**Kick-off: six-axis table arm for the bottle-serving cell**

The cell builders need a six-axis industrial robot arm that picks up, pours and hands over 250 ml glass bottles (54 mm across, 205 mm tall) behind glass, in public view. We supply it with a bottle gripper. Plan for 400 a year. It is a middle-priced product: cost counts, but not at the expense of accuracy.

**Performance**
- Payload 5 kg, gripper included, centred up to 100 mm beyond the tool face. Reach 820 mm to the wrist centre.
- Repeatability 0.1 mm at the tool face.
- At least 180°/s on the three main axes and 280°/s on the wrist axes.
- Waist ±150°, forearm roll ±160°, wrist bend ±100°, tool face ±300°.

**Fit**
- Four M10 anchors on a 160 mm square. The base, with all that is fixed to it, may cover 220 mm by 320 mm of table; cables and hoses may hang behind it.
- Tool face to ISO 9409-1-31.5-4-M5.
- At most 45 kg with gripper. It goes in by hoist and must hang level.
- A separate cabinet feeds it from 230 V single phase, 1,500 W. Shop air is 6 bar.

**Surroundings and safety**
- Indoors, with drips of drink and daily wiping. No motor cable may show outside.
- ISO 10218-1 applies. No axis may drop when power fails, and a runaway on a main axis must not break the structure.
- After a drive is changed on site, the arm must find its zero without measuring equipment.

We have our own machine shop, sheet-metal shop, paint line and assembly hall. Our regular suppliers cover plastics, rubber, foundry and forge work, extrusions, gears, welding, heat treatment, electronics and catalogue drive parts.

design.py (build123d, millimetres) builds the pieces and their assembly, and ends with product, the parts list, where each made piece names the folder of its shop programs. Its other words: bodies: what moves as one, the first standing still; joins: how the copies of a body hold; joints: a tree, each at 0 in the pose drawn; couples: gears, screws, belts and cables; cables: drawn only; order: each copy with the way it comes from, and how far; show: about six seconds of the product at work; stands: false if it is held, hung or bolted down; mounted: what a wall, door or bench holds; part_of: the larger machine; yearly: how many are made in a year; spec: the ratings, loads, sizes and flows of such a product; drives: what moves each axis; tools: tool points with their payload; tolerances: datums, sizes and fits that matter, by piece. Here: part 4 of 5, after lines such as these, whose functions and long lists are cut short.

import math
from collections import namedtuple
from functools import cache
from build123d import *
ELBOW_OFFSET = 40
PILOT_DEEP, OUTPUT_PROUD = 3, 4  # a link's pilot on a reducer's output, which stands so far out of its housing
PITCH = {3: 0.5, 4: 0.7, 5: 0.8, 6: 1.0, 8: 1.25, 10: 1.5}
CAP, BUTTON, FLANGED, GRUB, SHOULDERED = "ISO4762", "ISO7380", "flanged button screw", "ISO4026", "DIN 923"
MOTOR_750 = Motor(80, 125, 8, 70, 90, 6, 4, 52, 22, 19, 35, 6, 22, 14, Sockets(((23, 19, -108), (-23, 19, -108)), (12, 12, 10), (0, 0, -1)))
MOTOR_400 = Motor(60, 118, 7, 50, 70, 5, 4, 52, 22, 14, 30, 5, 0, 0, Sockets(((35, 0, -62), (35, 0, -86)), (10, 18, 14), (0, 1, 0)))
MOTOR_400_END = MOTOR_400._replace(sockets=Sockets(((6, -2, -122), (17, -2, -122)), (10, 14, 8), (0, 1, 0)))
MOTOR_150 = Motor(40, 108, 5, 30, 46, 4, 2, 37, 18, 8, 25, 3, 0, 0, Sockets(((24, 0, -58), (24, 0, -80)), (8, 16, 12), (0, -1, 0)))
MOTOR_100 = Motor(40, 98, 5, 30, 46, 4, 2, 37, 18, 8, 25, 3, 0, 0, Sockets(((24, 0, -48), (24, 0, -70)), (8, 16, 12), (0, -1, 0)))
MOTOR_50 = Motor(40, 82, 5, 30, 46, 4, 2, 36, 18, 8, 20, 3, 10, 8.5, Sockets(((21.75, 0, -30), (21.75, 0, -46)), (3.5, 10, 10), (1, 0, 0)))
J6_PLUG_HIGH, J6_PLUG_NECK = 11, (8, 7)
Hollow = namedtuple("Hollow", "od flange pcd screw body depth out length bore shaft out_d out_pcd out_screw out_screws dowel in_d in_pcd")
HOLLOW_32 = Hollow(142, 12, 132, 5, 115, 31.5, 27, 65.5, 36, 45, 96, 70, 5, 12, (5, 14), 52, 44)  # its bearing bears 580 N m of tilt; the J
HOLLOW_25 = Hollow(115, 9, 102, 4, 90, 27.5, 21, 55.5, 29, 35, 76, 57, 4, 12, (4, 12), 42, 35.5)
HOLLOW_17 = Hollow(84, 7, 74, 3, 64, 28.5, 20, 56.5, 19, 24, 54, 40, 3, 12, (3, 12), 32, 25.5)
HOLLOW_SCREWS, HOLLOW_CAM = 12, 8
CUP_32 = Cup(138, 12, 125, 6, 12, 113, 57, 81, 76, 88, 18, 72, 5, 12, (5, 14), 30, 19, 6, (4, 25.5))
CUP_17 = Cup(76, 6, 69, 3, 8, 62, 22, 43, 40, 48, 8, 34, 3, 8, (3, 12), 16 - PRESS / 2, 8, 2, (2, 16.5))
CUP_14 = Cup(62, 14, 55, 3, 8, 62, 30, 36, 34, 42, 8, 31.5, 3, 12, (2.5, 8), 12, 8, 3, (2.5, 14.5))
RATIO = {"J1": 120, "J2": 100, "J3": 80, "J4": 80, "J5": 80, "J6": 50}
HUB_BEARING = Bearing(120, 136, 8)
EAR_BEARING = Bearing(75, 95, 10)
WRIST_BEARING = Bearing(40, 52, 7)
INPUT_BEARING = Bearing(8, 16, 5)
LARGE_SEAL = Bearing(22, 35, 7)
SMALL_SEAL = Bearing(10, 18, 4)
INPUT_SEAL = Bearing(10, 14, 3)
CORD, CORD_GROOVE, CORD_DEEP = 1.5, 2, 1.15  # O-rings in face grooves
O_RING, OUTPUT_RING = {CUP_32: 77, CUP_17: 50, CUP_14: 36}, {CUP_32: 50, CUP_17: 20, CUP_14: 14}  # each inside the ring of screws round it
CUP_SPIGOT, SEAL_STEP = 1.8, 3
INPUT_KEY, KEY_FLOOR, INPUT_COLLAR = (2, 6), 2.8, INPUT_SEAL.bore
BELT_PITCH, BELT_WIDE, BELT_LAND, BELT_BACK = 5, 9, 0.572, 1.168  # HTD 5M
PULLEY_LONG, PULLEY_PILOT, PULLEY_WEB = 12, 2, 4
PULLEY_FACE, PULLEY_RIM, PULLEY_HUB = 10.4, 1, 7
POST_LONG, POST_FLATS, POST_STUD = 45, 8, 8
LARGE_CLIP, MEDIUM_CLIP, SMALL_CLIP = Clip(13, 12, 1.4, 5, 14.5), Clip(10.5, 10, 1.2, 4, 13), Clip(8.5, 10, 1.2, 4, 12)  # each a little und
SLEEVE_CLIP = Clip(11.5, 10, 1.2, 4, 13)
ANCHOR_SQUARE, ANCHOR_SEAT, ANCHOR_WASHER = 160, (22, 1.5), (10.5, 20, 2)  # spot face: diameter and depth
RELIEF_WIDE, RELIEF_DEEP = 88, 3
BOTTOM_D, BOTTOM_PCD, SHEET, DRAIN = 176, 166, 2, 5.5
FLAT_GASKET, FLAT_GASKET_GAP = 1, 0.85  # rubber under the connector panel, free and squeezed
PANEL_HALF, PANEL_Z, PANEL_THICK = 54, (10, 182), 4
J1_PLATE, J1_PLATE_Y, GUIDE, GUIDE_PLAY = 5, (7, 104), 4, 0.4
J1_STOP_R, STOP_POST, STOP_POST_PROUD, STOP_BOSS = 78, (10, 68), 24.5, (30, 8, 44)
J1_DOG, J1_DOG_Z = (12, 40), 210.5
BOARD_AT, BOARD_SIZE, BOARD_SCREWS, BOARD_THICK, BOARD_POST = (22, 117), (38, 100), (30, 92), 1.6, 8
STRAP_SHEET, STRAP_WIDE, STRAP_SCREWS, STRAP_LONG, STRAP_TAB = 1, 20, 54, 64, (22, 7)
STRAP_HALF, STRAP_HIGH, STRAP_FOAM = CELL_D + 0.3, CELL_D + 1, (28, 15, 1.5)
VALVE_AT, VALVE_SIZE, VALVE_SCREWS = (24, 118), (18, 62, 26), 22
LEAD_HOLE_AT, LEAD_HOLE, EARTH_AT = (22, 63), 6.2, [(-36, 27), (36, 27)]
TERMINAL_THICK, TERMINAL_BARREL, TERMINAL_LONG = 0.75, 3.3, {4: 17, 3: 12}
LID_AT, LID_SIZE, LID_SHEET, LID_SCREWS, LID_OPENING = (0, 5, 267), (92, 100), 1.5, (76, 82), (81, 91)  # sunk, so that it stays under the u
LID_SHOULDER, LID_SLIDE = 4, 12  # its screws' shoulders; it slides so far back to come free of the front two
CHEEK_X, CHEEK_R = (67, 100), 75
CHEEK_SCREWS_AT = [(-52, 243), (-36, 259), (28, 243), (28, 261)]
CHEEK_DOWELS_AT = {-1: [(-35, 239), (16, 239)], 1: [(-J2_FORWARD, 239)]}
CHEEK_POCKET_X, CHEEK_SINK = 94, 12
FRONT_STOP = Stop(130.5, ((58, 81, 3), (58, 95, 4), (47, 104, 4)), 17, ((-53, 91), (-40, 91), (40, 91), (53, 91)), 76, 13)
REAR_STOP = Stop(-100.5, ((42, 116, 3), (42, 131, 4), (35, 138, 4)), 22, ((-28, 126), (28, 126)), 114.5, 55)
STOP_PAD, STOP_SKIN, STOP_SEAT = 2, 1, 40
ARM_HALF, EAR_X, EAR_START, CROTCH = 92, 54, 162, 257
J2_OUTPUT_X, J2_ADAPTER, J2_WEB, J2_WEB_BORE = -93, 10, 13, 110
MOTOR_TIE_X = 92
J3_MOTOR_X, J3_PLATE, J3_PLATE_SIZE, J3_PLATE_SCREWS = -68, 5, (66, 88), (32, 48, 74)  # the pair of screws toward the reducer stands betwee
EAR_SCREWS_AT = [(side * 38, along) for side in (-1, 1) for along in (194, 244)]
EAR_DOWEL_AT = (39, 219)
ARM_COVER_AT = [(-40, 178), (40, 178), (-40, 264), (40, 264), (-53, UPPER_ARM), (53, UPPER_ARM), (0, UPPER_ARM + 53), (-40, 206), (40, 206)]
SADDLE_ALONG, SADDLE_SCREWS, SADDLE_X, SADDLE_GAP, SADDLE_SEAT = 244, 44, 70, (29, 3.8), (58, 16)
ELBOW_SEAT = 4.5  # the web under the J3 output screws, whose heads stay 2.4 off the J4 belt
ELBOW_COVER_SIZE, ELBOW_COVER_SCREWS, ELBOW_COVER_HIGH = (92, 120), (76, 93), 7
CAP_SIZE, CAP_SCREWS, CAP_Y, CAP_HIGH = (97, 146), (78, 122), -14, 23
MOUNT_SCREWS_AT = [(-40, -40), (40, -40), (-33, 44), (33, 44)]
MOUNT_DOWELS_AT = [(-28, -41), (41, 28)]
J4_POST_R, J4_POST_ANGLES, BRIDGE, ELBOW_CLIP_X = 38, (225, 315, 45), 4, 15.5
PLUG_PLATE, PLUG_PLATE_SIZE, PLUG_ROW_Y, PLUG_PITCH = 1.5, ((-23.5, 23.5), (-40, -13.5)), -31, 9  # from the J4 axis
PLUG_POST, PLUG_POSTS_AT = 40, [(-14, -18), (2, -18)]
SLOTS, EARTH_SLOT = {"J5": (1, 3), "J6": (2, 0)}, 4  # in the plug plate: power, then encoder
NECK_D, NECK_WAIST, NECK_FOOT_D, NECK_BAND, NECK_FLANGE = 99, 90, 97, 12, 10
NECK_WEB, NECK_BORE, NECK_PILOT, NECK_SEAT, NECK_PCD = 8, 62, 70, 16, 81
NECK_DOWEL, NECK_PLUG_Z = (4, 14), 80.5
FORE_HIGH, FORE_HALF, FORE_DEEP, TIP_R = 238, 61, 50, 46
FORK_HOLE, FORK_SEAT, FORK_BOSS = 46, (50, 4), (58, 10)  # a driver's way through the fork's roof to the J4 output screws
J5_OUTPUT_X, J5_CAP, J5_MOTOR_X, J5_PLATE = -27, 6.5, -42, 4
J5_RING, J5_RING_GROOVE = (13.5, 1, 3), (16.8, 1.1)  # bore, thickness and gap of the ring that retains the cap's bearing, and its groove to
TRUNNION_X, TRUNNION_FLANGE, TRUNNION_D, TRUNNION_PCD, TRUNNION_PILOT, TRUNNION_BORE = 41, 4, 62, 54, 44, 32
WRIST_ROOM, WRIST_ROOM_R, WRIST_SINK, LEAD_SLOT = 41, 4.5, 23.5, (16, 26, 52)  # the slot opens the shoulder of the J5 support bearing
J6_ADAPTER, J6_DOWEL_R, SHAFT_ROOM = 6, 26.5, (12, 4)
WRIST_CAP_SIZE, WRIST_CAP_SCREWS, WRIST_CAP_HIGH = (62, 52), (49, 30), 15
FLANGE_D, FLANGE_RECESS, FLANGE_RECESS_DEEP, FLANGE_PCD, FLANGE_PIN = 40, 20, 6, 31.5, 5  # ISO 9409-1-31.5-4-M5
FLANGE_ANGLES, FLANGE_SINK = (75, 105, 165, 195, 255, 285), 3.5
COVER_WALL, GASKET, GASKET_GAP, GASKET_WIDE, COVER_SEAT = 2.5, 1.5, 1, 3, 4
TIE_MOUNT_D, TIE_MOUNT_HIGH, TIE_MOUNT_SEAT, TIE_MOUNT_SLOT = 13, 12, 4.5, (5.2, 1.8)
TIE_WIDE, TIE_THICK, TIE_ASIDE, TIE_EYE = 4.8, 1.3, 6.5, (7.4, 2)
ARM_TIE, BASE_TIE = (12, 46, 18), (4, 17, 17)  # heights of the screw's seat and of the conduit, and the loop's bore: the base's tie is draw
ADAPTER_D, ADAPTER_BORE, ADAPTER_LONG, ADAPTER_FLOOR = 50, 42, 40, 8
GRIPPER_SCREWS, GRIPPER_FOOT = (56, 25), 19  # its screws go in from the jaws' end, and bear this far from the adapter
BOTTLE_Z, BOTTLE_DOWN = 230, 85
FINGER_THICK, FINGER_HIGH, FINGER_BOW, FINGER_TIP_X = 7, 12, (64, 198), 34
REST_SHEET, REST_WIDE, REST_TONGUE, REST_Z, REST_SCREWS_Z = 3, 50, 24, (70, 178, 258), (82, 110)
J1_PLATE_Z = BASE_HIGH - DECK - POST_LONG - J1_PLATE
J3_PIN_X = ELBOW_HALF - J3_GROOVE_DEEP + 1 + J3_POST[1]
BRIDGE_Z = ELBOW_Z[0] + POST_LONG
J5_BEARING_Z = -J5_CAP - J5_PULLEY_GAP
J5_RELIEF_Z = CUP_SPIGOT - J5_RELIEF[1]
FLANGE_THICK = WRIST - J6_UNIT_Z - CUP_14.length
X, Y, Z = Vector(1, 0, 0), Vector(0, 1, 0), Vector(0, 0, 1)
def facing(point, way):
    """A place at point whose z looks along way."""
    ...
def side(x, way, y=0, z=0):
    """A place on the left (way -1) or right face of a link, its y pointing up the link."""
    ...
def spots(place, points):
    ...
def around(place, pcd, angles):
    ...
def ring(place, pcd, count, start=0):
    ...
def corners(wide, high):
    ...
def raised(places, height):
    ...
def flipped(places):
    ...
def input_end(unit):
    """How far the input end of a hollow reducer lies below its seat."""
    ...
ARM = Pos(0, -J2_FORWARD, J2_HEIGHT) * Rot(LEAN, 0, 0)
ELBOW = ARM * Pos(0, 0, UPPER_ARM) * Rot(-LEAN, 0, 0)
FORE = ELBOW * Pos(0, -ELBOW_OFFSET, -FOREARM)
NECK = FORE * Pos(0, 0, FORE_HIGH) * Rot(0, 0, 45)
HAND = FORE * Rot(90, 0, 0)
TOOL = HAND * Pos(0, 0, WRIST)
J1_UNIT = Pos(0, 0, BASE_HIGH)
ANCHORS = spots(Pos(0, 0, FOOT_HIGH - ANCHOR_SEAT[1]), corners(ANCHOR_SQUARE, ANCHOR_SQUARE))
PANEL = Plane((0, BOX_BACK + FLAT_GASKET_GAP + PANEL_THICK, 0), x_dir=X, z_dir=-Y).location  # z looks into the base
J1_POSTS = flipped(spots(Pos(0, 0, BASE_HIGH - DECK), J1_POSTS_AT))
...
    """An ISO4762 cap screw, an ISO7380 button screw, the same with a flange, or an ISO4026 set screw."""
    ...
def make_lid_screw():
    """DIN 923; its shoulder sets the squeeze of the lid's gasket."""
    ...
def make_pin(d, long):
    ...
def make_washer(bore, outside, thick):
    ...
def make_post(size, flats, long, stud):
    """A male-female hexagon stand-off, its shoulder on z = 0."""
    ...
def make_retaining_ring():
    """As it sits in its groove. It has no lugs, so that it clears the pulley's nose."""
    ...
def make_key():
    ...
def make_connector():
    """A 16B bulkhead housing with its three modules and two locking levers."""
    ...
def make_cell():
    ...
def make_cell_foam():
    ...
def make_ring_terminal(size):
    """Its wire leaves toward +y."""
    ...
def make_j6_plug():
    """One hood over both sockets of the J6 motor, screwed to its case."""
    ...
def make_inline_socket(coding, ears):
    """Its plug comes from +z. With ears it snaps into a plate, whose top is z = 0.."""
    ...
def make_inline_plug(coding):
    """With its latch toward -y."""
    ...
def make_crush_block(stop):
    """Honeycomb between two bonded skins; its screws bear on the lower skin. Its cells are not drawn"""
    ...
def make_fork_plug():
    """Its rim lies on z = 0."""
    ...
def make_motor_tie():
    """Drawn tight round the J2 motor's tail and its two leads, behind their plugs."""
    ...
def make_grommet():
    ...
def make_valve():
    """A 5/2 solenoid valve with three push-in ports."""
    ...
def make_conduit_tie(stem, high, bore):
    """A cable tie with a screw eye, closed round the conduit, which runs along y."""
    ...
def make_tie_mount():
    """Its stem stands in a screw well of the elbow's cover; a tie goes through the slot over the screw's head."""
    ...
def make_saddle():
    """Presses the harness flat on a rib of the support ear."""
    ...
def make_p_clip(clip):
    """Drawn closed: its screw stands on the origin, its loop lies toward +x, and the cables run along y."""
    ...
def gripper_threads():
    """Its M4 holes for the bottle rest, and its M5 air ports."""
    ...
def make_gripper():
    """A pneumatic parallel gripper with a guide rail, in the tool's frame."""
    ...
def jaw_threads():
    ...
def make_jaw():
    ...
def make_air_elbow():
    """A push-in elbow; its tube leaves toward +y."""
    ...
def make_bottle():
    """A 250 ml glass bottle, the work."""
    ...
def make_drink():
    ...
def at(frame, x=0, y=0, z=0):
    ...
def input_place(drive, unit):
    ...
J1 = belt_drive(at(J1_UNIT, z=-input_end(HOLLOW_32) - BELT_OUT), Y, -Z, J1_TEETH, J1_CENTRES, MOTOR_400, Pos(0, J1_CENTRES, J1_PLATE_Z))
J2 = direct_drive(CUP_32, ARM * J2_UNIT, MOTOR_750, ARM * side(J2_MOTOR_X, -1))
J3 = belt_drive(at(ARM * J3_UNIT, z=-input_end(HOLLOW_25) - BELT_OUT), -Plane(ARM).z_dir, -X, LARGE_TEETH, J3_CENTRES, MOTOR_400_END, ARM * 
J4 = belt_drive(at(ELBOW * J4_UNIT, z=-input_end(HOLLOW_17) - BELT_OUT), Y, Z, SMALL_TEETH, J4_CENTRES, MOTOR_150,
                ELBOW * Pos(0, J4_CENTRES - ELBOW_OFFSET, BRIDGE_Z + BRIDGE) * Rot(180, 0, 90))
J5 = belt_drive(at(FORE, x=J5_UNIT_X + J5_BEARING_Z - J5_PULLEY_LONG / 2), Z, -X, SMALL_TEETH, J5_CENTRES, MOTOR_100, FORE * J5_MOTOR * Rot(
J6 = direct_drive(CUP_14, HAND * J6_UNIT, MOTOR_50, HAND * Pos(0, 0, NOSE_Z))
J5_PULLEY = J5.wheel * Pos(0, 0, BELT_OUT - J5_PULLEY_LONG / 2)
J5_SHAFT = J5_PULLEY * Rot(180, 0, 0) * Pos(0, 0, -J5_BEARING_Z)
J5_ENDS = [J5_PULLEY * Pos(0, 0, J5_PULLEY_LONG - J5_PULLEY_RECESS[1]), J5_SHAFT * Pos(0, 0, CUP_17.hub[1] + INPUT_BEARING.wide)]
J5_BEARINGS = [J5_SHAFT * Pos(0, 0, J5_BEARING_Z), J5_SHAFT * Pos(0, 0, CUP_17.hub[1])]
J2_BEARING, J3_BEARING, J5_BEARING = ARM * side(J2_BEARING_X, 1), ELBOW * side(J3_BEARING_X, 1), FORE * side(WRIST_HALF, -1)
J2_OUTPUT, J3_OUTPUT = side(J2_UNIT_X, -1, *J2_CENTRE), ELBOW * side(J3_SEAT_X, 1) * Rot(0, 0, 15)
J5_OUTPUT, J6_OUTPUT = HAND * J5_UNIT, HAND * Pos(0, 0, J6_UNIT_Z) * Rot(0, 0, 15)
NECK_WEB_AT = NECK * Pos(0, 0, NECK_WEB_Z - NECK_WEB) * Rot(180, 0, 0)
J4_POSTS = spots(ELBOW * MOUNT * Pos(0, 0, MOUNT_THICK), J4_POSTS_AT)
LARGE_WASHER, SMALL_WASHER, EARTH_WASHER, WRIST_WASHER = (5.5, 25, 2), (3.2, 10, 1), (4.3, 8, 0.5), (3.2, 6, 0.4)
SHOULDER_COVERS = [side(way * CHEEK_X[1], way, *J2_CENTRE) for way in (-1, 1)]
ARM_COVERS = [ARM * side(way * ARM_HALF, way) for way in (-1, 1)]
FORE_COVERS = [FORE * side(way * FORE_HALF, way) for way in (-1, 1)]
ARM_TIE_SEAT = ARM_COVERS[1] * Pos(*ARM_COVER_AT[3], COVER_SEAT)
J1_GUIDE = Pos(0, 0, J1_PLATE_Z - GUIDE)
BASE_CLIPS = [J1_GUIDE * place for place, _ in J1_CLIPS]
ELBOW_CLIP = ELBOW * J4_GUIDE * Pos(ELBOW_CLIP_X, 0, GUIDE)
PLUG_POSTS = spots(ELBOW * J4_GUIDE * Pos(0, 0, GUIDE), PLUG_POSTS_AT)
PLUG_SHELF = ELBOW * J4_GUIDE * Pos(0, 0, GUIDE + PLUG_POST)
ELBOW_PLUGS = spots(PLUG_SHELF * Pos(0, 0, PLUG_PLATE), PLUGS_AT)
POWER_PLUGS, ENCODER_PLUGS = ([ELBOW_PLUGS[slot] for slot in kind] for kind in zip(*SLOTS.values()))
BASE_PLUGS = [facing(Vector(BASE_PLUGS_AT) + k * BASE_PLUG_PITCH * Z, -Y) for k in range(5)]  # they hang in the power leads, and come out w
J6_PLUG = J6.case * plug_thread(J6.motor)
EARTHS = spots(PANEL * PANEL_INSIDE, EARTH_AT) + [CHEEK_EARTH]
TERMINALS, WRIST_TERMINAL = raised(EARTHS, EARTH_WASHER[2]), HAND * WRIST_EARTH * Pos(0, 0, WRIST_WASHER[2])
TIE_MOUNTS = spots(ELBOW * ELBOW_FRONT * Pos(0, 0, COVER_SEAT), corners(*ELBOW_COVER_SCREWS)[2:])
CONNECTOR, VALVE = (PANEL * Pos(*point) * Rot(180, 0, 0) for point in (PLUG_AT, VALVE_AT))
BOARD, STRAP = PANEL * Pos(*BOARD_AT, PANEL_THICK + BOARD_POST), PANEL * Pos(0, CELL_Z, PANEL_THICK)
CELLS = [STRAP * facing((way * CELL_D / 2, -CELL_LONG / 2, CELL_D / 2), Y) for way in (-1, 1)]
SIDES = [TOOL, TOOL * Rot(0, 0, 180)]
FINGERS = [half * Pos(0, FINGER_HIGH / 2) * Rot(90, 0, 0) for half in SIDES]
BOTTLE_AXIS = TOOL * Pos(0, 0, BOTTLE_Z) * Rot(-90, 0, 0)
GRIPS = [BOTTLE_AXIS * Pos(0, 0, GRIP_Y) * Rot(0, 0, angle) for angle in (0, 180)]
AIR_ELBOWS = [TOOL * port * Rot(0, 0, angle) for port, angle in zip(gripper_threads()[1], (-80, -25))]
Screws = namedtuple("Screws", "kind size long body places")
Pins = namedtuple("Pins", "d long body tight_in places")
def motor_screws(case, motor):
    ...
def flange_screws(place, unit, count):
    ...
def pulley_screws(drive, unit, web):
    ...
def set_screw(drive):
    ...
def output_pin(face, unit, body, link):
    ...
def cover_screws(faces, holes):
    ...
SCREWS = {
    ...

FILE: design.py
    "Board screw": Screws(BUTTON, 3, 6, "base", spots(BOARD * Pos(0, 0, BOARD_THICK), corners(*BOARD_SCREWS))),
    "Strap screw": Screws(BUTTON, 3, 5, "base", [PANEL * place for place in raised(panel_threads()[1], STRAP_SHEET)]),
    "Valve screw": Screws(CAP, 3, 30, "base", [PANEL * place for place in flipped(raised(panel_threads()[2], -PANEL_THICK - VALVE_SIZE[2]))]),
    "J1 flange screw": Screws(CAP, 5, 25, "base", flange_screws(J1_UNIT, HOLLOW_32, HOLLOW_SCREWS)),
    "J1 motor screw": Screws(CAP, 5, 12, "base", motor_screws(J1.case, J1.motor)),
    "J1 plate screw": Screws(FLANGED, 5, 12, "base", raised(J1_POSTS[:2], POST_LONG + J1_PLATE)),
    "J1 guide screw": Screws(FLANGED, 5, 16, "base", raised(J1_POSTS[2:], POST_LONG + J1_PLATE + GUIDE)),
    "Base clip screw": Screws(BUTTON, 5, 8, "base", raised(BASE_CLIPS[:1], 2 * LARGE_CLIP.thick)),
    "Encoder clip screw": Screws(BUTTON, 4, 8, "base", raised(BASE_CLIPS[1:], 2 * MEDIUM_CLIP.thick)),
    "Base tie screw": Screws(BUTTON, 4, 10, "base", raised([BASE_TIE_SEAT], BASE_TIE[0])),
    "J1 set screw": Screws(GRUB, 4, 6, "J1 rotor", set_screw(J1)),
    "J1 pulley screw": Screws(CAP, 3, 8, "J1 input", pulley_screws(J1, HOLLOW_32, PULLEY_WEB)),
    "J1 output screw": Screws(CAP, 5, 20, "shoulder", ring(DRUM_FLOOR_AT, HOLLOW_32.out_pcd, HOLLOW_32.out_screws)),
    "Lid screw": Screws(SHOULDERED, 3, 7, "shoulder", spots(LID * Pos(0, 0, LID_SHEET), corners(*LID_SCREWS))),
    "Pad screw": Screws(BUTTON, 3, 6, "shoulder", [hole for stop, place in STOPS.items() for hole in spots(place * Pos(0, 0, STOP_SKIN), stop.holes)]),
    "Drive cheek screw": Screws(CAP, 8, 35, "shoulder", on_cheek(CHEEK_SCREWS_AT, CHEEK_X[1] - CHEEK_SINK, -1)),
    "Support cheek screw": Screws(CAP, 8, 35, "shoulder", on_cheek(CHEEK_SCREWS_AT, CHEEK_X[1] - CHEEK_SINK, 1)),
    "J2 output screw": Screws(CAP, 5, 16, "shoulder", ring(SHOULDER_COVERS[0], CUP_32.out_pcd, CUP_32.out_screws)),
    "Shoulder cover screw": Screws(CAP, 4, 12, "shoulder", cover_screws(SHOULDER_COVERS, shoulder_cover_holes())),
    "Cheek earth screw": Screws(BUTTON, 4, 8, "shoulder", raised(TERMINALS[2:], TERMINAL_THICK)),
    "Eye plug": Screws(GRUB, 8, 8, "shoulder", list(EYES.values())),
    "Cheek plug": Screws(GRUB, 5, 8, "shoulder", [CHEEK_PORT]),
    "J2 motor screw": Screws(CAP, 6, 16, "upper arm", motor_screws(J2.case, J2.motor)),
    "J2 end screw": Screws(CAP, 5, 12, "J2 rotor", raised([J2.end], LARGE_WASHER[2])),
    "J2 flange screw": Screws(CAP, 6, 35, "upper arm", flange_screws(J2.generator, CUP_32, CUP_32.screws)),
    "J3 flange screw": Screws(CAP, 4, 20, "upper arm", flange_screws(ARM * J3_UNIT, HOLLOW_25, HOLLOW_SCREWS)),
    "J3 motor screw": Screws(CAP, 5, 12, "upper arm", motor_screws(J3.case, J3.motor)),
    "J3 plate screw": Screws(FLANGED, 4, 12, "upper arm", spots(ARM * J3_MOTOR * Pos(0, 0, J3_PLATE), J3_PLATE_AT)),
    "J3 set screw": Screws(GRUB, 4, 6, "J3 rotor", set_screw(J3)),
    "J3 pulley screw": Screws(CAP, 3, 8, "J3 input", pulley_screws(J3, HOLLOW_25, PULLEY_WEB)),
    "Ear screw": Screws(CAP, 6, 30, "upper arm", spots(ARM * side(SADDLE_X, 1), EAR_SCREWS_AT)),
    "Saddle screw": Screws(BUTTON, 4, 8, "upper arm", [ARM * place for place in raised(SADDLE_HOLES, 2)]),
    "Arm cover screw": Screws(CAP, 4, 12, "upper arm", cover_screws(ARM_COVERS[:1], ARM_COVER_AT) + cover_screws(ARM_COVERS[1:], ARM_COVER_AT[:3] + ARM_COVER_AT[4:])),
    "Arm tie screw": Screws(CAP, 4, 25, "upper arm", raised([ARM_TIE_SEAT], ARM_TIE[0])),
    "J3 output screw": Screws(CAP, 4, 12, "elbow", ring(J3_OUTPUT * Pos(0, 0, HOLLOW_25.out + ELBOW_SEAT), HOLLOW_25.out_pcd, HOLLOW_25.out_screws)),
    "Mount screw": Screws(CAP, 4, 16, "elbow", flipped(spots(ELBOW * MOUNT, MOUNT_SCREWS_AT))),
    "J4 flange screw": Screws(CAP, 3, 16, "elbow", flange_screws(ELBOW * J4_UNIT, HOLLOW_17, HOLLOW_SCREWS)),
    "J4 motor screw": Screws(CAP, 4, 10, "elbow", motor_screws(J4.case, J4.motor)),
    "Bridge screw": Screws(FLANGED, 5, 12, "elbow", raised(J4_POSTS[2:], POST_LONG + BRIDGE)),
    "J4 guide screw": Screws(FLANGED, 5, 16, "elbow", raised(J4_POSTS[:2], POST_LONG + BRIDGE + GUIDE)),
    "Elbow clip screw": Screws(BUTTON, 5, 6, "elbow", raised([ELBOW_CLIP], 2 * LARGE_CLIP.thick)),
    "Plug plate screw": Screws(BUTTON, 3, 6, "elbow", raised(PLUG_POSTS, PLUG_POST + PLUG_PLATE)),
    "J4 set screw": Screws(GRUB, 4, 6, "J4 rotor", set_screw(J4)),
    "J4 pulley screw": Screws(CAP, 3, 14, "J4 input", pulley_screws(J4, HOLLOW_17, PULLEY_LONG - PULLEY_PILOT)),
    "Elbow cover screw": Screws(CAP, 4, 12, "elbow", cover_screws([ELBOW * ELBOW_FRONT], corners(*ELBOW_COVER_SCREWS)[:2])),
    "Tie mount screw": Screws(CAP, 4, 16, "elbow", raised(TIE_MOUNTS, TIE_MOUNT_SEAT)),
    "Elbow cap screw": Screws(CAP, 4, 12, "elbow", cover_screws([ELBOW * ELBOW_TOP], corners(*CAP_SCREWS))),
    "J4 output screw": Screws(CAP, 3, 12, "forearm", ring(NECK_WEB_AT, HOLLOW_17.out_pcd, HOLLOW_17.out_screws, 15)),
    "Neck screw": Screws(CAP, 5, 20, "forearm", ring(NECK * Pos(0, 0, NECK_FLANGE), NECK_PCD, 4)),
    "Port plug": Screws(GRUB, 5, 8, "forearm", [FORE * PORT]),
    "Neck plug": Screws(GRUB, 4, 4, "forearm", [NECK * NECK_PLUG]),
    "J5 flange screw": Screws(CAP, 3, 20, "forearm", flipped(ring(FORE * J5_UNIT * Pos(0, 0, -J5_CAP), CUP_17.pcd, CUP_17.screws))),
    "J5 motor screw": Screws(CAP, 4, 10, "forearm", motor_screws(J5.case, J5.motor)),
    "J5 plate screw": Screws(FLANGED, 4, 12, "forearm", spots(FORE * J5_MOTOR * Pos(0, 0, J5_PLATE), J5_PLATE_AT)),
    "J5 set screw": Screws(GRUB, 4, 6, "J5 rotor", set_screw(J5)),
    "J5 end screw": Screws(BUTTON, 3, 8, "J5 input", raised(J5_ENDS, SMALL_WASHER[2])),
    "Trunnion screw": Screws(CAP, 3, 10, "forearm", ring(FORE * side(TRUNNION_X + TRUNNION_FLANGE, 1), TRUNNION_PCD, 4, 45)),
    "Web clip screw": Screws(BUTTON, 4, 8, "forearm", raised([FORE * WEB_CLIP], 2 * MEDIUM_CLIP.thick)),
    "Wrist clip screw": Screws(BUTTON, 4, 8, "forearm", raised([FORE * FORE_CLIP], 2 * SMALL_CLIP.thick)),
    "Forearm cover screw": Screws(CAP, 3, 10, "forearm", cover_screws(FORE_COVERS, fore_cover_holes())),
    "J5 output screw": Screws(CAP, 3, 8, "wrist", ring(HAND * side(-WRIST_SINK, 1), CUP_17.out_pcd, CUP_17.out_screws, 22.5)),
    "J6 motor screw": Screws(CAP, 4, 10, "wrist", motor_screws(J6.case, J6.motor)),
    "J6 end screw": Screws(CAP, 3, 8, "J6 rotor", raised([J6.end], SMALL_WASHER[2])),
    "J6 flange screw": Screws(CAP, 3, 25, "wrist", flange_screws(J6.generator, CUP_14, CUP_14.screws)),
    "Wrist cap screw": Screws(CAP, 3, 10, "wrist", cover_screws([HAND * WRIST_BACK], corners(*WRIST_CAP_SCREWS))),
    "J6 plug screw": Screws(CAP, 3, 16, "wrist", raised([J6_PLUG], J6_PLUG_HIGH)),
    "Wrist earth screw": Screws(BUTTON, 3, 6, "wrist", raised([WRIST_TERMINAL], TERMINAL_THICK)),
    "J6 output screw": Screws(CAP, 3, 12, "flange", around(TOOL * Pos(0, 0, -FLANGE_SINK), CUP_14.out_pcd, FLANGE_ANGLES)),
    "Adapter screw": Screws(CAP, 5, 16, "flange", ring(TOOL * Pos(0, 0, ADAPTER_FLOOR), FLANGE_PCD, 4, 45)),
    "Sleeve clip screw": Screws(BUTTON, 4, 8, "flange", raised([TOOL * ADAPTER_CLIP], 2 * SLEEVE_CLIP.thick)),
    "Gripper screw": Screws(CAP, 4, 25, "flange", spots(TOOL * Pos(0, 0, ADAPTER_LONG + GRIPPER_FOOT), corners(*GRIPPER_SCREWS))),
    "Rest screw": Screws(BUTTON, 4, 10, "flange", [TOOL * place for place in raised(gripper_threads()[0], REST_SHEET)]),
    "Right finger screw": Screws(CAP, 4, 16, "right jaw", [SIDES[0] * place for place in raised(jaw_threads(), FINGER_THICK)]),
    "Left finger screw": Screws(CAP, 4, 16, "left jaw", [SIDES[1] * place for place in raised(jaw_threads(), FINGER_THICK)]),
}

PINS = {
    "J1 dog pin": Pins(*J1_DOG, "shoulder", "Drum-1", [facing((0, J1_STOP_R, J1_DOG_Z + J1_DOG[1]), -Z)]),
    "Cheek dowel": Pins(6, 16, "shoulder", "Drum-1", [place for way in (-1, 1) for place in on_cheek(CHEEK_DOWELS_AT[way], CHEEK_X[0] - 8, way)]),
    "Ear dowel": Pins(6, 16, "upper arm", "Upper arm-1", [ARM * side(EAR_X - 8, 1, *EAR_DOWEL_AT)]),
    "Mount dowel": Pins(4, 14, "elbow", "J4 mount-1", spots(ELBOW * MOUNT * Pos(0, 0, 1), MOUNT_DOWELS_AT)),
    "J6 dowel": Pins(3, 10, "wrist", "Wrist body-1", [HAND * place for place in raised(J6_DOWELS, -4.5)]),
    "Tool pin": Pins(FLANGE_PIN, 12, "flange", "Gripper adapter-1", ring(TOOL * Pos(0, 0, -6), FLANGE_PCD, 1)),
    "Neck dowel": Pins(*NECK_DOWEL, "forearm", "Forearm-1", [FORE * Pos(0, 0, FORE_HIGH - NECK_DOWEL[1] / 2) * NECK_DOWEL_AT]),
    "J1 output dowel": output_pin(J1_FACE, HOLLOW_32, "shoulder", "Drum-1"),
    "J2 output dowel": output_pin(J2_FACE, CUP_32, "shoulder", "Drive cheek-1"),
    "J3 output dowel": output_pin(ELBOW * J3_FACE, HOLLOW_25, "elbow", "Elbow housing-1"),
    "J4 output dowel": output_pin(NECK * J4_FACE, HOLLOW_17, "forearm", "Neck-1"),
    "J5 output dowel": output_pin(HAND * J5_FACE, CUP_17, "wrist", "Wrist body-1"),
    "J6 output dowel": output_pin(TOOL * Pos(0, 0, -FLANGE_THICK) * J6_FACE, CUP_14, "flange", "Tool flange-1"),
}


def screw(name):
    return make_screw(*SCREWS[name][:3])


def pin(name):
    return make_pin(*PINS[name][:2])


if __name__ == "__main__":
    finger, grip_pad, jaw, lid_screw = make_finger(), make_grip_pad(), make_jaw(), make_lid_screw()
    plug_post, anchor_washer = make_post(3, 5.5, PLUG_POST, 4), make_washer(*ANCHOR_WASHER)
    shoulder_cover, arm_cover, forearm_cover = make_shoulder_cover(), make_arm_cover(), make_forearm_cover()
    shoulder_gasket, arm_gasket, forearm_gasket = make_shoulder_gasket(), make_arm_gasket(), make_forearm_gasket()
    long_post, board_post = make_post(5, POST_FLATS, POST_LONG, POST_STUD), make_post(3, 5.5, BOARD_POST, 4)
    cell, key, tie_mount, air_elbow, small_washer = make_cell(), make_key(), make_tie_mount(), make_air_elbow(), make_washer(*SMALL_WASHER)
    large_clip, medium_clip, terminal, earth_washer = make_p_clip(LARGE_CLIP), make_p_clip(MEDIUM_CLIP), make_ring_terminal(4), make_washer(*EARTH_WASHER)
    assembly = Compound(children=[
        Location() * make_base(),  # Base-1
        *[place * anchor_washer for place in ANCHORS],  # Anchor washer
        facing((0, 0, RELIEF_DEEP + SHEET), -Z) * make_bottom_plate(),  # Bottom plate-1
        PANEL * make_connector_panel(),  # Connector panel-1
        PANEL * Pos(0, 0, PANEL_THICK - (FLAT_GASKET - FLAT_GASKET_GAP) / 2) * make_panel_gasket(),  # Panel gasket-1
        CONNECTOR * make_connector(),  # Connector-1
        *[place * make_inline_socket("power", False) for place in BASE_PLUGS],  # Base socket
        *[place * make_inline_plug("power") for place in BASE_PLUGS],  # Base plug
        BOARD * make_encoder_board(),  # Encoder board-1
        *[PANEL * place * board_post for place in panel_threads()[0]],  # Board post
        *[place * cell for place in CELLS],  # Cell
        STRAP * make_cell_strap(),  # Cell strap-1
        STRAP * Pos(0, 0, STRAP_HIGH) * make_cell_foam(),  # Cell foam-1
        *[place * earth_washer for place in EARTHS],  # Earth washer
        *[place * terminal for place in TERMINALS],  # Ring terminal
        VALVE * make_valve(),  # Valve-1
        PANEL * Pos(*LEAD_HOLE_AT) * make_grommet(),  # Grommet-1
        BASE_TIE_SEAT * make_conduit_tie(*BASE_TIE),  # Base tie-1
        STOP_POST_AT * Pos(0, 0, STOP_POST_PROUD - STOP_POST[1]) * make_j1_stop_pin(),  # J1 stop pin-1
        STOP_POST_AT * make_stop_sleeve(),  # Stop sleeve-1
        J1_UNIT * make_hollow_housing(HOLLOW_32),  # J1 reducer-1
        J1_UNIT * make_hollow_output(HOLLOW_32),  # J1 reducer output-1
        input_place(J1, HOLLOW_32) * make_hollow_input(HOLLOW_32),  # J1 reducer input-1
        J1.wheel * make_j1_pulley(),  # J1 pulley-1
        J1.belt * make_belt(J1.teeth, J1.centres),  # J1 belt-1
        J1.pulley * make_motor_pulley(J1.teeth, J1.motor),  # J1 motor pulley-1
        J1.case * make_motor(J1.motor),  # J1 motor-1
        J1.shaft * make_motor_shaft(J1.motor),  # J1 motor shaft-1
        Pos(0, 0, J1_PLATE_Z) * make_j1_plate(),  # J1 plate-1
        *[place * long_post for place in J1_POSTS],  # J1 post
        J1_GUIDE * make_j1_guide(),  # J1 guide-1
        BASE_CLIPS[0] * large_clip,  # Base clip-1
        BASE_CLIPS[1] * medium_clip,  # Encoder clip-1
        Location() * make_drum(),  # Drum-1
        DRUM_FLOOR_AT * make_j1_tube(),  # J1 tube-1
        LID * make_drum_lid(),  # Drum lid-1
        LID_SEAT * make_lid_gasket(),  # Lid gasket-1
        BUSH * make_harness_bush(),  # Harness bush-1
        STOPS[FRONT_STOP] * make_crush_block(FRONT_STOP),  # Front crush block-1

        STOPS[FRONT_STOP] * Pos(0, 0, FRONT_STOP.high) * make_stop_pad(),  # Stop pad-1
        STOPS[REAR_STOP] * make_crush_block(REAR_STOP),  # Rear crush block-1
        STOPS[REAR_STOP] * Pos(0, 0, REAR_STOP.high) * make_rear_pad(),  # Rear pad-1
        Location() * make_drive_cheek(),  # Drive cheek-1
        Location() * make_support_cheek(),  # Support cheek-1
        *[place * shoulder_gasket for place in SHOULDER_COVERS],  # Shoulder gasket
        *[place * shoulder_cover for place in SHOULDER_COVERS],  # Shoulder cover
        J2_BEARING * make_outer_ring(HUB_BEARING),  # J2 bearing-1
        J2_BEARING * make_inner_ring(HUB_BEARING),  # J2 bearing inner ring-1
        J2.generator * make_cup_housing(J2.unit),  # J2 reducer-1
        J2_OUTPUT * make_cup_output(J2.unit),  # J2 reducer output-1
        J2.generator * make_wave_generator(J2.unit),  # J2 reducer input-1
        J2.end * make_washer(*LARGE_WASHER),  # J2 washer-1
        J2.generator * make_j2_adapter(),  # J2 adapter-1
        J2.generator * Pos(0, 0, -CORD_DEEP / 2) * make_o_ring(O_RING[J2.unit]),  # J2 O-ring-1
        side(J2_OUTPUT_X - CORD_DEEP / 2, 1, *J2_CENTRE) * make_o_ring(OUTPUT_RING[J2.unit]),  # J2 output ring-1
        J2.case * Pos(0, 0, SEAL_STEP) * make_lip_seal(LARGE_SEAL),  # J2 seal-1
        J2.case * make_motor(J2.motor),  # J2 motor-1
        J2.shaft * make_motor_shaft(J2.motor),  # J2 motor shaft-1
        ARM * make_upper_arm(),  # Upper arm-1
        J2_BEARING * make_hub_bush(),  # Hub bush-1
        ARM * side(MOTOR_TIE_X, -1) * make_motor_tie(),  # Motor tie-1
        ARM * make_support_ear(),  # Support ear-1
        ARM * J3_POST_ROOT * Pos(0, 0, EAR_X - J3_PIN_X) * make_j3_stop_pin(),  # J3 stop pin-1
        ARM * side(SADDLE_X, 1, z=SADDLE_ALONG) * make_saddle(),  # Saddle-1
        *[place * arm_gasket for place in ARM_COVERS],  # Arm gasket
        *[place * arm_cover for place in ARM_COVERS],  # Arm cover
        ARM_TIE_SEAT * make_conduit_tie(*ARM_TIE),  # Arm tie-1
        ARM * J3_UNIT * make_hollow_housing(HOLLOW_25),  # J3 reducer-1
        J3_OUTPUT * make_hollow_output(HOLLOW_25),  # J3 reducer output-1
        input_place(J3, HOLLOW_25) * make_hollow_input(HOLLOW_25),  # J3 reducer input-1
        J3.wheel * make_large_pulley(),  # Large pulley-1
        J3.belt * make_belt(J3.teeth, J3.centres),  # J3 belt-1
        J3.pulley * make_motor_pulley(J3.teeth, J3.motor),  # J3 motor pulley-1
        J3.case * make_motor(J3.motor),  # J3 motor-1
        J3.shaft * make_motor_shaft(J3.motor),  # J3 motor shaft-1
        ARM * J3_MOTOR * make_j3_plate(),  # J3 plate-1
        J3_BEARING * make_outer_ring(EAR_BEARING),  # J3 bearing-1
        J3_BEARING * make_inner_ring(EAR_BEARING),  # J3 bearing inner ring-1
        ELBOW * make_elbow(),  # Elbow housing-1
        ELBOW * ELBOW_FRONT * make_elbow_gasket(),  # Elbow gasket-1
        ELBOW * ELBOW_FRONT * make_elbow_cover(),  # Elbow cover-1
        ELBOW * ELBOW_TOP * make_cap_gasket(),  # Cap gasket-1
        ELBOW * ELBOW_TOP * make_elbow_cap(),  # Elbow cap-1
        *[place * tie_mount for place in TIE_MOUNTS],  # Tie mount
        ELBOW * MOUNT * make_j4_mount(),  # J4 mount-1
        *[place * long_post for place in J4_POSTS],  # J4 post
        ELBOW * Pos(0, -ELBOW_OFFSET, BRIDGE_Z) * make_j4_bridge(),  # J4 bridge-1
        ELBOW * J4_GUIDE * make_j4_guide(),  # J4 guide-1
        ELBOW_CLIP * large_clip,  # Elbow clip-1
        *[place * plug_post for place in PLUG_POSTS],  # Plug post
        PLUG_SHELF * make_plug_plate(),  # Plug plate-1
        *[place * make_inline_socket("power", True) for place in POWER_PLUGS],  # Elbow socket
        *[place * make_inline_plug("power") for place in POWER_PLUGS],  # Elbow plug
        *[place * make_inline_socket("encoder", True) for place in ENCODER_PLUGS],  # Elbow encoder socket
        *[place * make_inline_plug("encoder") for place in ENCODER_PLUGS],  # Elbow encoder plug
        ELBOW_PLUGS[EARTH_SLOT] * make_inline_socket("earth", True),  # Elbow earth socket-1
        ELBOW_PLUGS[EARTH_SLOT] * make_inline_plug("earth"),  # Elbow earth plug-1
        ELBOW * J4_UNIT * make_hollow_housing(HOLLOW_17),  # J4 reducer-1
        ELBOW * J4_UNIT * make_hollow_output(HOLLOW_17),  # J4 reducer output-1
        input_place(J4, HOLLOW_17) * make_hollow_input(HOLLOW_17),  # J4 reducer input-1
        J4.wheel * make_j4_pulley(),  # J4 pulley-1
        J4.belt * make_belt(J4.teeth, J4.centres),  # J4 belt-1
        J4.pulley * make_motor_pulley(J4.teeth, J4.motor),  # J4 motor pulley-1
        J4.case * make_motor(J4.motor),  # J4 motor-1
        J4.shaft * make_motor_shaft(J4.motor),  # J4 motor shaft-1
        NECK * make_neck(),  # Neck-1
        NECK_WEB_AT * make_j4_tube(),  # J4 tube-1
        FORE * make_forearm(),  # Forearm-1
        FORE * FORK_UNDER * Pos(0, 0, -FORK_SEAT[1]) * make_fork_plug(),  # Fork plug-1
        *[place * forearm_gasket for place in FORE_COVERS],  # Forearm gasket
        *[place * forearm_cover for place in FORE_COVERS],  # Forearm cover
        FORE * side(TRUNNION_X, 1) * make_trunnion(),  # Trunnion-1
        FORE * WEB_CLIP * medium_clip,  # Web clip-1
        FORE * FORE_CLIP * make_p_clip(SMALL_CLIP),  # Wrist clip-1
        J5_BEARING * make_outer_ring(WRIST_BEARING),  # J5 bearing-1
        J5_BEARING * make_inner_ring(WRIST_BEARING),  # J5 bearing inner ring-1
        FORE * J5_UNIT * make_cup_housing(CUP_17),  # J5 reducer-1
        J5_OUTPUT * make_cup_output(CUP_17),  # J5 reducer output-1
        J5_SHAFT * make_wave_generator(CUP_17),  # J5 reducer input-1
        FORE * J5_UNIT * make_j5_cap(),  # J5 cap-1
        FORE * J5_UNIT * Pos(0, 0, -CORD_DEEP / 2) * make_o_ring(O_RING[CUP_17]),  # J5 O-ring-1
        HAND * J5_FACE * Pos(0, 0, CORD_DEEP / 2) * make_o_ring(OUTPUT_RING[CUP_17]),  # J5 output ring-1
        FORE * J5_UNIT * Pos(0, 0, J5_RELIEF_Z - INPUT_SEAL.wide) * make_lip_seal(INPUT_SEAL),  # J5 seal-1
        FORE * J5_UNIT * Pos(0, 0, J5_BEARING_Z - J5_RING[1]) * make_retaining_ring(),  # J5 retaining ring-1
        J5_SHAFT * make_j5_shaft(),  # J5 shaft-1
        *[J5_SHAFT * side(KEY_FLOOR, 1, z=z) * key for z in j5_key_places()],  # J5 key
        *[place * make_outer_ring(INPUT_BEARING) for place in J5_BEARINGS],  # Input bearing
        *[place * make_inner_ring(INPUT_BEARING) for place in J5_BEARINGS],  # Input bearing inner ring
        *[place * small_washer for place in J5_ENDS],  # J5 washer
        J5_PULLEY * make_j5_pulley(),  # J5 pulley-1
        J5.belt * make_belt(J5.teeth, J5.centres),  # J5 belt-1
        J5.pulley * make_motor_pulley(J5.teeth, J5.motor),  # J5 motor pulley-1
        J5.case * make_motor(J5.motor),  # J5 motor-1
        J5.shaft * make_motor_shaft(J5.motor),  # J5 motor shaft-1
        FORE * J5_MOTOR * make_j5_plate(),  # J5 plate-1
        HAND * make_wrist_body(),  # Wrist body-1
        HAND * WRIST_BACK * make_wrist_gasket(),  # Wrist gasket-1
        HAND * WRIST_BACK * make_wrist_cap(),  # Wrist cap-1
        HAND * WRIST_EARTH * make_washer(*WRIST_WASHER),  # Wrist earth washer-1
        WRIST_TERMINAL * make_ring_terminal(3),  # Wrist terminal-1
        J6_PLUG * make_j6_plug(),  # J6 plug-1
        J6.generator * make_cup_housing(J6.unit),  # J6 reducer-1
        J6_OUTPUT * make_cup_output(J6.unit),  # J6 reducer output-1
        J6.case * Pos(0, 0, J6_ADAPTER) * make_wave_generator(J6.unit),  # J6 reducer input-1
        J6.end * small_washer,  # J6 washer-1
        J6.generator * make_j6_adapter(),  # J6 adapter-1
        J6.generator * Pos(0, 0, -CORD_DEEP / 2) * make_o_ring(O_RING[J6.unit]),  # J6 O-ring-1
        TOOL * Pos(0, 0, CORD_DEEP / 2 - FLANGE_THICK) * make_o_ring(OUTPUT_RING[J6.unit]),  # J6 output ring-1
        J6.case * Pos(0, 0, SEAL_STEP) * make_lip_seal(SMALL_SEAL),  # J6 seal-1
        J6.case * make_motor(J6.motor),  # J6 motor-1
        J6.shaft * make_motor_shaft(J6.motor),  # J6 motor shaft-1
        TOOL * Pos(0, 0, -FLANGE_THICK) * make_tool_flange(),  # Tool flange-1
        TOOL * make_gripper_adapter(),  # Gripper adapter-1
        TOOL * ADAPTER_CLIP * make_p_clip(SLEEVE_CLIP),  # Sleeve clip-1
        TOOL * make_gripper(),  # Gripper-1
        *[half * jaw for half in SIDES],  # Gripper jaw
        *[place * air_elbow for place in AIR_ELBOWS],  # Air elbow
        *[place * finger for place in FINGERS],  # Finger
        *[place * grip_pad for place in GRIPS],  # Grip pad
        TOOL * make_bottle_rest(),  # Bottle rest-1
        BOTTLE_AXIS * Pos(0, 0, -BOTTLE_DOWN) * make_bottle(),  # Bottle-1
        BOTTLE_AXIS * Pos(0, 0, -BOTTLE_DOWN) * make_drink(),  # Drink-1
        *[place * screw("Anchor screw") for place in SCREWS["Anchor screw"].places],  # Anchor screw
        *[place * screw("Bottom screw") for place in SCREWS["Bottom screw"].places],  # Bottom screw
        *[place * screw("Panel screw") for place in SCREWS["Panel screw"].places],  # Panel screw
        *[place * screw("Connector screw") for place in SCREWS["Connector screw"].places],  # Connector screw
        *[place * screw("Earth screw") for place in SCREWS["Earth screw"].places],  # Earth screw
        *[place * screw("Board screw") for place in SCREWS["Board screw"].places],  # Board screw
        *[place * screw("Strap screw") for place in SCREWS["Strap screw"].places],  # Strap screw
        *[place * screw("Valve screw") for place in SCREWS["Valve screw"].places],  # Valve screw
        *[place * screw("J1 flange screw") for place in SCREWS["J1 flange screw"].places],  # J1 flange screw
        *[place * screw("J1 motor screw") for place in SCREWS["J1 motor screw"].places],  # J1 motor screw
        *[place * screw("J1 plate screw") for place in SCREWS["J1 plate screw"].places],  # J1 plate screw
        *[place * screw("J1 guide screw") for place in SCREWS["J1 guide screw"].places],  # J1 guide screw
        *[place * screw("Base clip screw") for place in SCREWS["Base clip screw"].places],  # Base clip screw
        *[place * screw("Encoder clip screw") for place in SCREWS["Encoder clip screw"].places],  # Encoder clip screw
        *[place * screw("Base tie screw") for place in SCREWS["Base tie screw"].places],  # Base tie screw
        *[place * screw("J1 set screw") for place in SCREWS["J1 set screw"].places],  # J1 set screw
        *[place * screw("J1 pulley screw") for place in SCREWS["J1 pulley screw"].places],  # J1 pulley screw
        *[place * screw("J1 output screw") for place in SCREWS["J1 output screw"].places],  # J1 output screw
        *[place * lid_screw for place in SCREWS["Lid screw"].places],  # Lid screw
        *[place * screw("Pad screw") for place in SCREWS["Pad screw"].places],  # Pad screw
        *[place * screw("Drive cheek screw") for place in SCREWS["Drive cheek screw"].places],  # Drive cheek screw
        *[place * screw("Support cheek screw") for place in SCREWS["Support cheek screw"].places],  # Support cheek screw
        *[place * screw("J2 output screw") for place in SCREWS["J2 output screw"].places],  # J2 output screw
        *[place * screw("Shoulder cover screw") for place in SCREWS["Shoulder cover screw"].places],  # Shoulder cover screw
        *[place * screw("Cheek earth screw") for place in SCREWS["Cheek earth screw"].places],  # Cheek earth screw
        *[place * screw("Eye plug") for place in SCREWS["Eye plug"].places],  # Eye plug
        *[place * screw("Cheek plug") for place in SCREWS["Cheek plug"].places],  # Cheek plug
        *[place * screw("J2 motor screw") for place in SCREWS["J2 motor screw"].places],  # J2 motor screw
        *[place * screw("J2 end screw") for place in SCREWS["J2 end screw"].places],  # J2 end screw
        *[place * screw("J2 flange screw") for place in SCREWS["J2 flange screw"].places],  # J2 flange screw
        *[place * screw("J3 flange screw") for place in SCREWS["J3 flange screw"].places],  # J3 flange screw
        *[place * screw("J3 motor screw") for place in SCREWS["J3 motor screw"].places],  # J3 motor screw
        *[place * screw("J3 plate screw") for place in SCREWS["J3 plate screw"].places],  # J3 plate screw
        *[place * screw("J3 set screw") for place in SCREWS["J3 set screw"].places],  # J3 set screw
        *[place * screw("J3 pulley screw") for place in SCREWS["J3 pulley screw"].places],  # J3 pulley screw
        *[place * screw("Ear screw") for place in SCREWS["Ear screw"].places],  # Ear screw
        *[place * screw("Saddle screw") for place in SCREWS["Saddle screw"].places],  # Saddle screw
        *[place * screw("Arm cover screw") for place in SCREWS["Arm cover screw"].places],  # Arm cover screw
        *[place * screw("Arm tie screw") for place in SCREWS["Arm tie screw"].places],  # Arm tie screw
        *[place * screw("J3 output screw") for place in SCREWS["J3 output screw"].places],  # J3 output screw
        *[place * screw("Mount screw") for place in SCREWS["Mount screw"].places],  # Mount screw
        *[place * screw("J4 flange screw") for place in SCREWS["J4 flange screw"].places],  # J4 flange screw
        *[place * screw("J4 motor screw") for place in SCREWS["J4 motor screw"].places],  # J4 motor screw
        *[place * screw("Bridge screw") for place in SCREWS["Bridge screw"].places],  # Bridge screw
        *[place * screw("J4 guide screw") for place in SCREWS["J4 guide screw"].places],  # J4 guide screw
        *[place * screw("Elbow clip screw") for place in SCREWS["Elbow clip screw"].places],  # Elbow clip screw
        *[place * screw("Plug plate screw") for place in SCREWS["Plug plate screw"].places],  # Plug plate screw
        *[place * screw("J4 set screw") for place in SCREWS["J4 set screw"].places],  # J4 set screw
        *[place * screw("J4 pulley screw") for place in SCREWS["J4 pulley screw"].places],  # J4 pulley screw
        *[place * screw("Elbow cover screw") for place in SCREWS["Elbow cover screw"].places],  # Elbow cover screw
        *[place * screw("Tie mount screw") for place in SCREWS["Tie mount screw"].places],  # Tie mount screw
        *[place * screw("Elbow cap screw") for place in SCREWS["Elbow cap screw"].places],  # Elbow cap screw
        *[place * screw("J4 output screw") for place in SCREWS["J4 output screw"].places],  # J4 output screw
        *[place * screw("Neck screw") for place in SCREWS["Neck screw"].places],  # Neck screw
        *[place * screw("Port plug") for place in SCREWS["Port plug"].places],  # Port plug
        *[place * screw("Neck plug") for place in SCREWS["Neck plug"].places],  # Neck plug
        *[place * screw("J5 flange screw") for place in SCREWS["J5 flange screw"].places],  # J5 flange screw
        *[place * screw("J5 motor screw") for place in SCREWS["J5 motor screw"].places],  # J5 motor screw
        *[place * screw("J5 plate screw") for place in SCREWS["J5 plate screw"].places],  # J5 plate screw
        *[place * screw("J5 set screw") for place in SCREWS["J5 set screw"].places],  # J5 set screw
        *[place * screw("J5 end screw") for place in SCREWS["J5 end screw"].places],  # J5 end screw
        *[place * screw("Trunnion screw") for place in SCREWS["Trunnion screw"].places],  # Trunnion screw
        *[place * screw("Web clip screw") for place in SCREWS["Web clip screw"].places],  # Web clip screw
        *[place * screw("Wrist clip screw") for place in SCREWS["Wrist clip screw"].places],  # Wrist clip screw
        *[place * screw("Forearm cover screw") for place in SCREWS["Forearm cover screw"].places],  # Forearm cover screw
        *[place * screw("J5 output screw") for place in SCREWS["J5 output screw"].places],  # J5 output screw
        *[place * screw("J6 motor screw") for place in SCREWS["J6 motor screw"].places],  # J6 motor screw
        *[place * screw("J6 end screw") for place in SCREWS["J6 end screw"].places],  # J6 end screw
        *[place * screw("J6 flange screw") for place in SCREWS["J6 flange screw"].places],  # J6 flange screw
        *[place * screw("Wrist cap screw") for place in SCREWS["Wrist cap screw"].places],  # Wrist cap screw
        *[place * screw("J6 plug screw") for place in SCREWS["J6 plug screw"].places],  # J6 plug screw
        *[place * screw("Wrist earth screw") for place in SCREWS["Wrist earth screw"].places],  # Wrist earth screw
        *[place * screw("J6 output screw") for place in SCREWS["J6 output screw"].places],  # J6 output screw
        *[place * screw("Adapter screw") for place in SCREWS["Adapter screw"].places],  # Adapter screw
        *[place * screw("Sleeve clip screw") for place in SCREWS["Sleeve clip screw"].places],  # Sleeve clip screw
        *[place * screw("Gripper screw") for place in SCREWS["Gripper screw"].places],  # Gripper screw
        *[place * screw("Rest screw") for place in SCREWS["Rest screw"].places],  # Rest screw
        *[place * screw("Right finger screw") for place in SCREWS["Right finger screw"].places],  # Right finger screw
        *[place * screw("Left finger screw") for place in SCREWS["Left finger screw"].places],  # Left finger screw
        *[place * pin("J1 dog pin") for place in PINS["J1 dog pin"].places],  # J1 dog pin
        *[place * pin("Cheek dowel") for place in PINS["Cheek dowel"].places],  # Cheek dowel
        *[place * pin("Ear dowel") for place in PINS["Ear dowel"].places],  # Ear dowel
        *[place * pin("Mount dowel") for place in PINS["Mount dowel"].places],  # Mount dowel
        *[place * pin("J6 dowel") for place in PINS["J6 dowel"].places],  # J6 dowel
        *[place * pin("Tool pin") for place in PINS["Tool pin"].places],  # Tool pin
        *[place * pin("Neck dowel") for place in PINS["Neck dowel"].places],  # Neck dowel
        *[place * pin("J1 output dowel") for place in PINS["J1 output dowel"].places],  # J1 output dowel
        *[place * pin("J2 output dowel") for place in PINS["J2 output dowel"].places],  # J2 output dowel
        *[place * pin("J3 output dowel") for place in PINS["J3 output dowel"].places],  # J3 output dowel
        *[place * pin("J4 output dowel") for place in PINS["J4 output dowel"].places],  # J4 output dowel
        *[place * pin("J5 output dowel") for place in PINS["J5 output dowel"].places],  # J5 output dowel
        *[place * pin("J6 output dowel") for place in PINS["J6 output dowel"].places],  # J6 output dowel
    ])


# ================================================================ product
def xyz(vector):
    return [round(value, 3) + 0 for value in vector]


def copies(name, count=None):
    return [f"{name}-{k + 1}" for k in range(count or len({**SCREWS, **PINS}[name].places))]


def threads(places, size, deep, male=False):
    return [{"male": male, "d": size, "pitch": PITCH[size], "from": xyz(at(place)), "to": xyz(at(place, z=-deep))} for place in places]


def made(folder, material, finish):
    return {"folder": folder, "material": material, "finish": finish}


def bought(name, material, finish, grams, tapped_holes=()):
    return {"bought": name, "material": material, "finish": finish, "grams": grams, **({"threads": list(tapped_holes)} if tapped_holes else {})}


def motor_pieces(joint, motor):
    watts, torque, case, shaft = MOTOR_RATINGS[motor]
    name = f"AC servo motor 200 V {watts} W, {torque} N m, 3000 rpm rated and 5000 at most, with 24 V brake and multi-turn encoder"
    end = threads([Pos(0, 0, motor.shaft_long)], end_screw(motor), 3 * end_screw(motor)) if motor.collar else ()
    plug = threads([plug_thread(motor)], 3, 6) if motor == MOTOR_50 else ()
    return {f"{joint} motor": bought(name, "aluminium", "black paint", case, plug), f"{joint} motor shaft": bought(name, "steel", "bright steel", shaft, end)}


def reducer_pieces(joint, unit, kind, grams):
    name, hollow = f"strain wave reducer, {kind}, {RATIO[joint]} to 1, {REDUCER_RATINGS[joint]} N m", isinstance(unit, Hollow)
    name += f", output raised {OUTPUT_PROUD} with a dowel hole" + (f", bore {unit.bore}" if hollow else "")
    output = ring(Pos(0, 0, unit.out if hollow else unit.length), unit.out_pcd, unit.out_screws)
    end = threads(ring(facing((0, 0, -input_end(unit)), -Z), unit.in_pcd, 6), 3, 4.5) if hollow else ()
    return {f"{joint} reducer": bought(name, "alloy steel", "grey steel", grams[0]),
            f"{joint} reducer output": bought(name, "bearing steel", "bright steel", grams[1], threads(output, unit.out_screw, 2 * unit.out_screw)),
            f"{joint} reducer input": bought(name, "alloy steel", "bright steel", grams[2], end)}


def belt_pieces(joint, drive):
    count, bore = drive.teeth + 2 * drive.centres // BELT_PITCH, drive.motor.shaft
    hub = threads([facing((0, bore / 2 + 7.5, PULLEY_HUB / 2), Y)], 4, 7.5)
    return {f"{joint} belt": {**bought(f"timing belt round-tooth 5 mm, {BELT_WIDE} wide, endless, {count * BELT_PITCH} long, {count} teeth", "rubber", "black rubber", round(0.15 * count)), "flexible": True},
            f"{joint} motor pulley": bought(f"timing pulley HTD 5M, {drive.teeth} teeth, {BELT_WIDE} mm belt, bore {bore}, keyway", "aluminium 6061", "aluminium", round(drive.teeth**2 / 14.5), hub)}


def bearing_pieces(joint, bearing, grams):
    name = f"sealed thin section ball bearing {bearing.bore} x {bearing.od} x {bearing.wide}, clearance C3"
    return {f"{joint} bearing": bought(name, "bearing steel", "ground steel", grams[0]), f"{joint} bearing inner ring": bought(name, "bearing steel", "ground steel", grams[1])}


def screw_piece(row):
    if row.kind == SHOULDERED:
        shoulder = LID_SHEET + GASKET_GAP
        name = f"slotted shoulder screw {SHOULDERED} M{row.size}, shoulder {LID_SHOULDER} x {shoulder}"
        return bought(name, "stainless steel", "stainless steel", 1, threads([Pos(0, 0, -shoulder)], row.size, row.long - shoulder, True))
    if row.kind == FLANGED:
        return bought(f"{FLANGED} M{row.size} x {row.long}", "steel", "black steel", row.size - 2, threads([Location()], row.size, row.long, True))
    return {"bought": f"{row.kind} M{row.size}x{row.long}", "finish": "stainless steel" if row.size == 10 or row.kind != CAP else "black steel"}


def post_piece(size, long, stud, grams, material="steel", finish="zinc steel"):
    ends = threads([Location()], size, stud, True) + threads([Pos(0, 0, long)], size, min(2.4 * size, long - 1))
    return bought(f"male-female hexagon standoff M{size} x {long} + {stud}, {material}", material, finish, grams, ends)


def clip_piece(clip, grams):
    return bought(f"nylon loop clip for a {clip.bore} mm bundle, {clip.wide} wide, M{clip.screw}, its legs screwed shut", "PA6", "black plastic", grams)


def tie_piece(long, grams):
    return {**bought(f"cable tie {TIE_WIDE} x {long} with a raised screw eye M4, nylon, 220 N", "PA66", "white plastic", grams), "flexible": True}


def crush_piece(stop, grams):
    return bought(f"energy absorber of pre-crushed aluminium honeycomb, 2.5 MPa, {stop.high} thick with bonded skins, cut to size", "aluminium", "aluminium", grams)


def pin_piece(name, row):
    if name != "J1 dog pin":
        return {"bought": f"ISO2338 {row.d}x{row.long}"}
    return bought(f"hardened dowel pin {row.d} m6 x {row.long}, steel, ISO 8734", "hardened steel, 60 HRC", "ground steel", round(0.00617 * row.d**2 * row.long, 1))


MOTOR_RATINGS = {MOTOR_750: (750, 2.39, 2980, 120), MOTOR_400: (400, 1.27, 1450, 50), MOTOR_400_END: (400, 1.27, 1450, 50), MOTOR_150: (150, 0.48, 686, 14),
                 MOTOR_100: (100, 0.32, 586, 14), MOTOR_50: (50, 0.16, 435, 15)}  # W, N m, grams of case and shaft
REDUCER_RATINGS = {"J1": 137, "J2": 137, "J3": 63, "J4": 22, "J5": 16, "J6": 5.4}
CAST, ALLOY, SHEET_STEEL, PLATE_STEEL, STEEL, STAINLESS = "aluminium A356", "aluminium 6061-T6", "steel DC01", "mild steel S235", "steel C45", "stainless steel 304"
WHITE, WHITE_PLASTIC, ZINC, ANODISED = "#e8e6df paint", "#e8e6df plastic", "zinc steel", "anodised aluminium"
GRIPPER = "pneumatic gripper cylinder with two pistons and parallel jaws, stroke 22, 60 N at 6 bar"
INLINE = "keyed and latched in-line connector, 6 poles at 3 mm, 600 V, 8.5 A lasting and 17 A peak, with strain relief"
ELBOW_PAIRS = {"Elbow": len(POWER_PLUGS), "Elbow encoder": len(ENCODER_PLUGS), "Elbow earth": 1}
ELBOW_HALVES = {half: [copy for name, count in ELBOW_PAIRS.items() for copy in copies(f"{name} {half}", count)] for half in ("socket", "plug")}
INPUT_BALLS = "sealed ball bearing 688-2RS, 8 x 16 x 5"
SODA = "glass bottle of orange soda, 250 ml"

PIECES = {
    "Base": made("base", CAST, WHITE),
    "Drum": made("drum", CAST, WHITE),
    "Drive cheek": made("drive_cheek", CAST, WHITE),
    "Support cheek": made("support_cheek", CAST, WHITE),
    "Upper arm": made("upper_arm", CAST, WHITE),
    "Support ear": made("support_ear", CAST, WHITE),
    "Elbow housing": made("elbow", CAST, WHITE),
    "Forearm": made("forearm", CAST, WHITE),
    "J4 mount": made("j4_mount", ALLOY, WHITE),
    "Neck": made("neck", ALLOY, WHITE),
    "Wrist body": made("wrist_body", ALLOY, WHITE),
    "J2 adapter": made("j2_adapter", ALLOY, ANODISED),
    "J6 adapter": made("j6_adapter", ALLOY, ANODISED),
    "J5 cap": made("j5_cap", ALLOY, ANODISED),
    "J5 shaft": made("j5_shaft", STEEL, "bright steel"),
    "J1 pulley": made("j1_pulley", ALLOY, ANODISED),
    "Large pulley": made("large_pulley", ALLOY, ANODISED),
    "J4 pulley": made("j4_pulley", ALLOY, ANODISED),
    "J5 pulley": made("j5_pulley", ALLOY, ANODISED),
    "Trunnion": made("trunnion", STEEL, "blackened steel"),
    "J1 tube": made("j1_tube", "acetal (POM)", "white plastic"),
    "J4 tube": made("j4_tube", "acetal (POM)", "white plastic"),
    "Stop sleeve": made("stop_sleeve", "TPU", "black rubber"),

    "J1 stop pin": made("j1_stop_pin", "alloy steel 42CrMo4", "ground steel"),
    "J3 stop pin": made("j3_stop_pin", "alloy steel 42CrMo4", "ground steel"),
    "Stop pad": made("stop_pad", "rubber", "light grey rubber"),
    "Rear pad": made("rear_pad", "rubber", "light grey rubber"),
    "Hub bush": made("hub_bush", "rubber", "black rubber"),
    "Lid gasket": made("lid_gasket", "foam", "light grey foam"),
    "Panel gasket": made("panel_gasket", "rubber", "light grey rubber"),
    "Harness bush": made("harness_bush", "rubber", "black rubber"),
    "Tool flange": made("tool_flange", STAINLESS, "stainless steel"),
    "J1 plate": made("j1_plate", PLATE_STEEL, ZINC),
    "J3 plate": made("j3_plate", PLATE_STEEL, ZINC),
    "J4 bridge": made("j4_bridge", ALLOY, "aluminium"),
    "J1 guide": made("j1_guide", PLATE_STEEL, ZINC),
    "J4 guide": made("j4_guide", PLATE_STEEL, ZINC),
    "Plug plate": made("plug_plate", SHEET_STEEL, ZINC),
    "J5 plate": made("j5_plate", PLATE_STEEL, ZINC),
    "Bottom plate": made("bottom_plate", SHEET_STEEL, ZINC),
    "Drum lid": made("drum_lid", SHEET_STEEL, WHITE),
    "Connector panel": made("connector_panel", PLATE_STEEL, WHITE),
    "Cell strap": made("cell_strap", SHEET_STEEL, ZINC),
    "Encoder board": made("encoder_board", "FR4", "green plastic"),
    "Shoulder cover": made("shoulder_cover", "ABS", WHITE_PLASTIC),
    "Arm cover": made("arm_cover", "ABS", WHITE_PLASTIC),
    "Forearm cover": made("forearm_cover", "ABS", WHITE_PLASTIC),
    "Elbow cover": made("elbow_cover", "ABS", WHITE_PLASTIC),
    "Elbow cap": made("elbow_cap", "ABS", WHITE_PLASTIC),
    "Wrist cap": made("wrist_cap", "ABS", WHITE_PLASTIC),
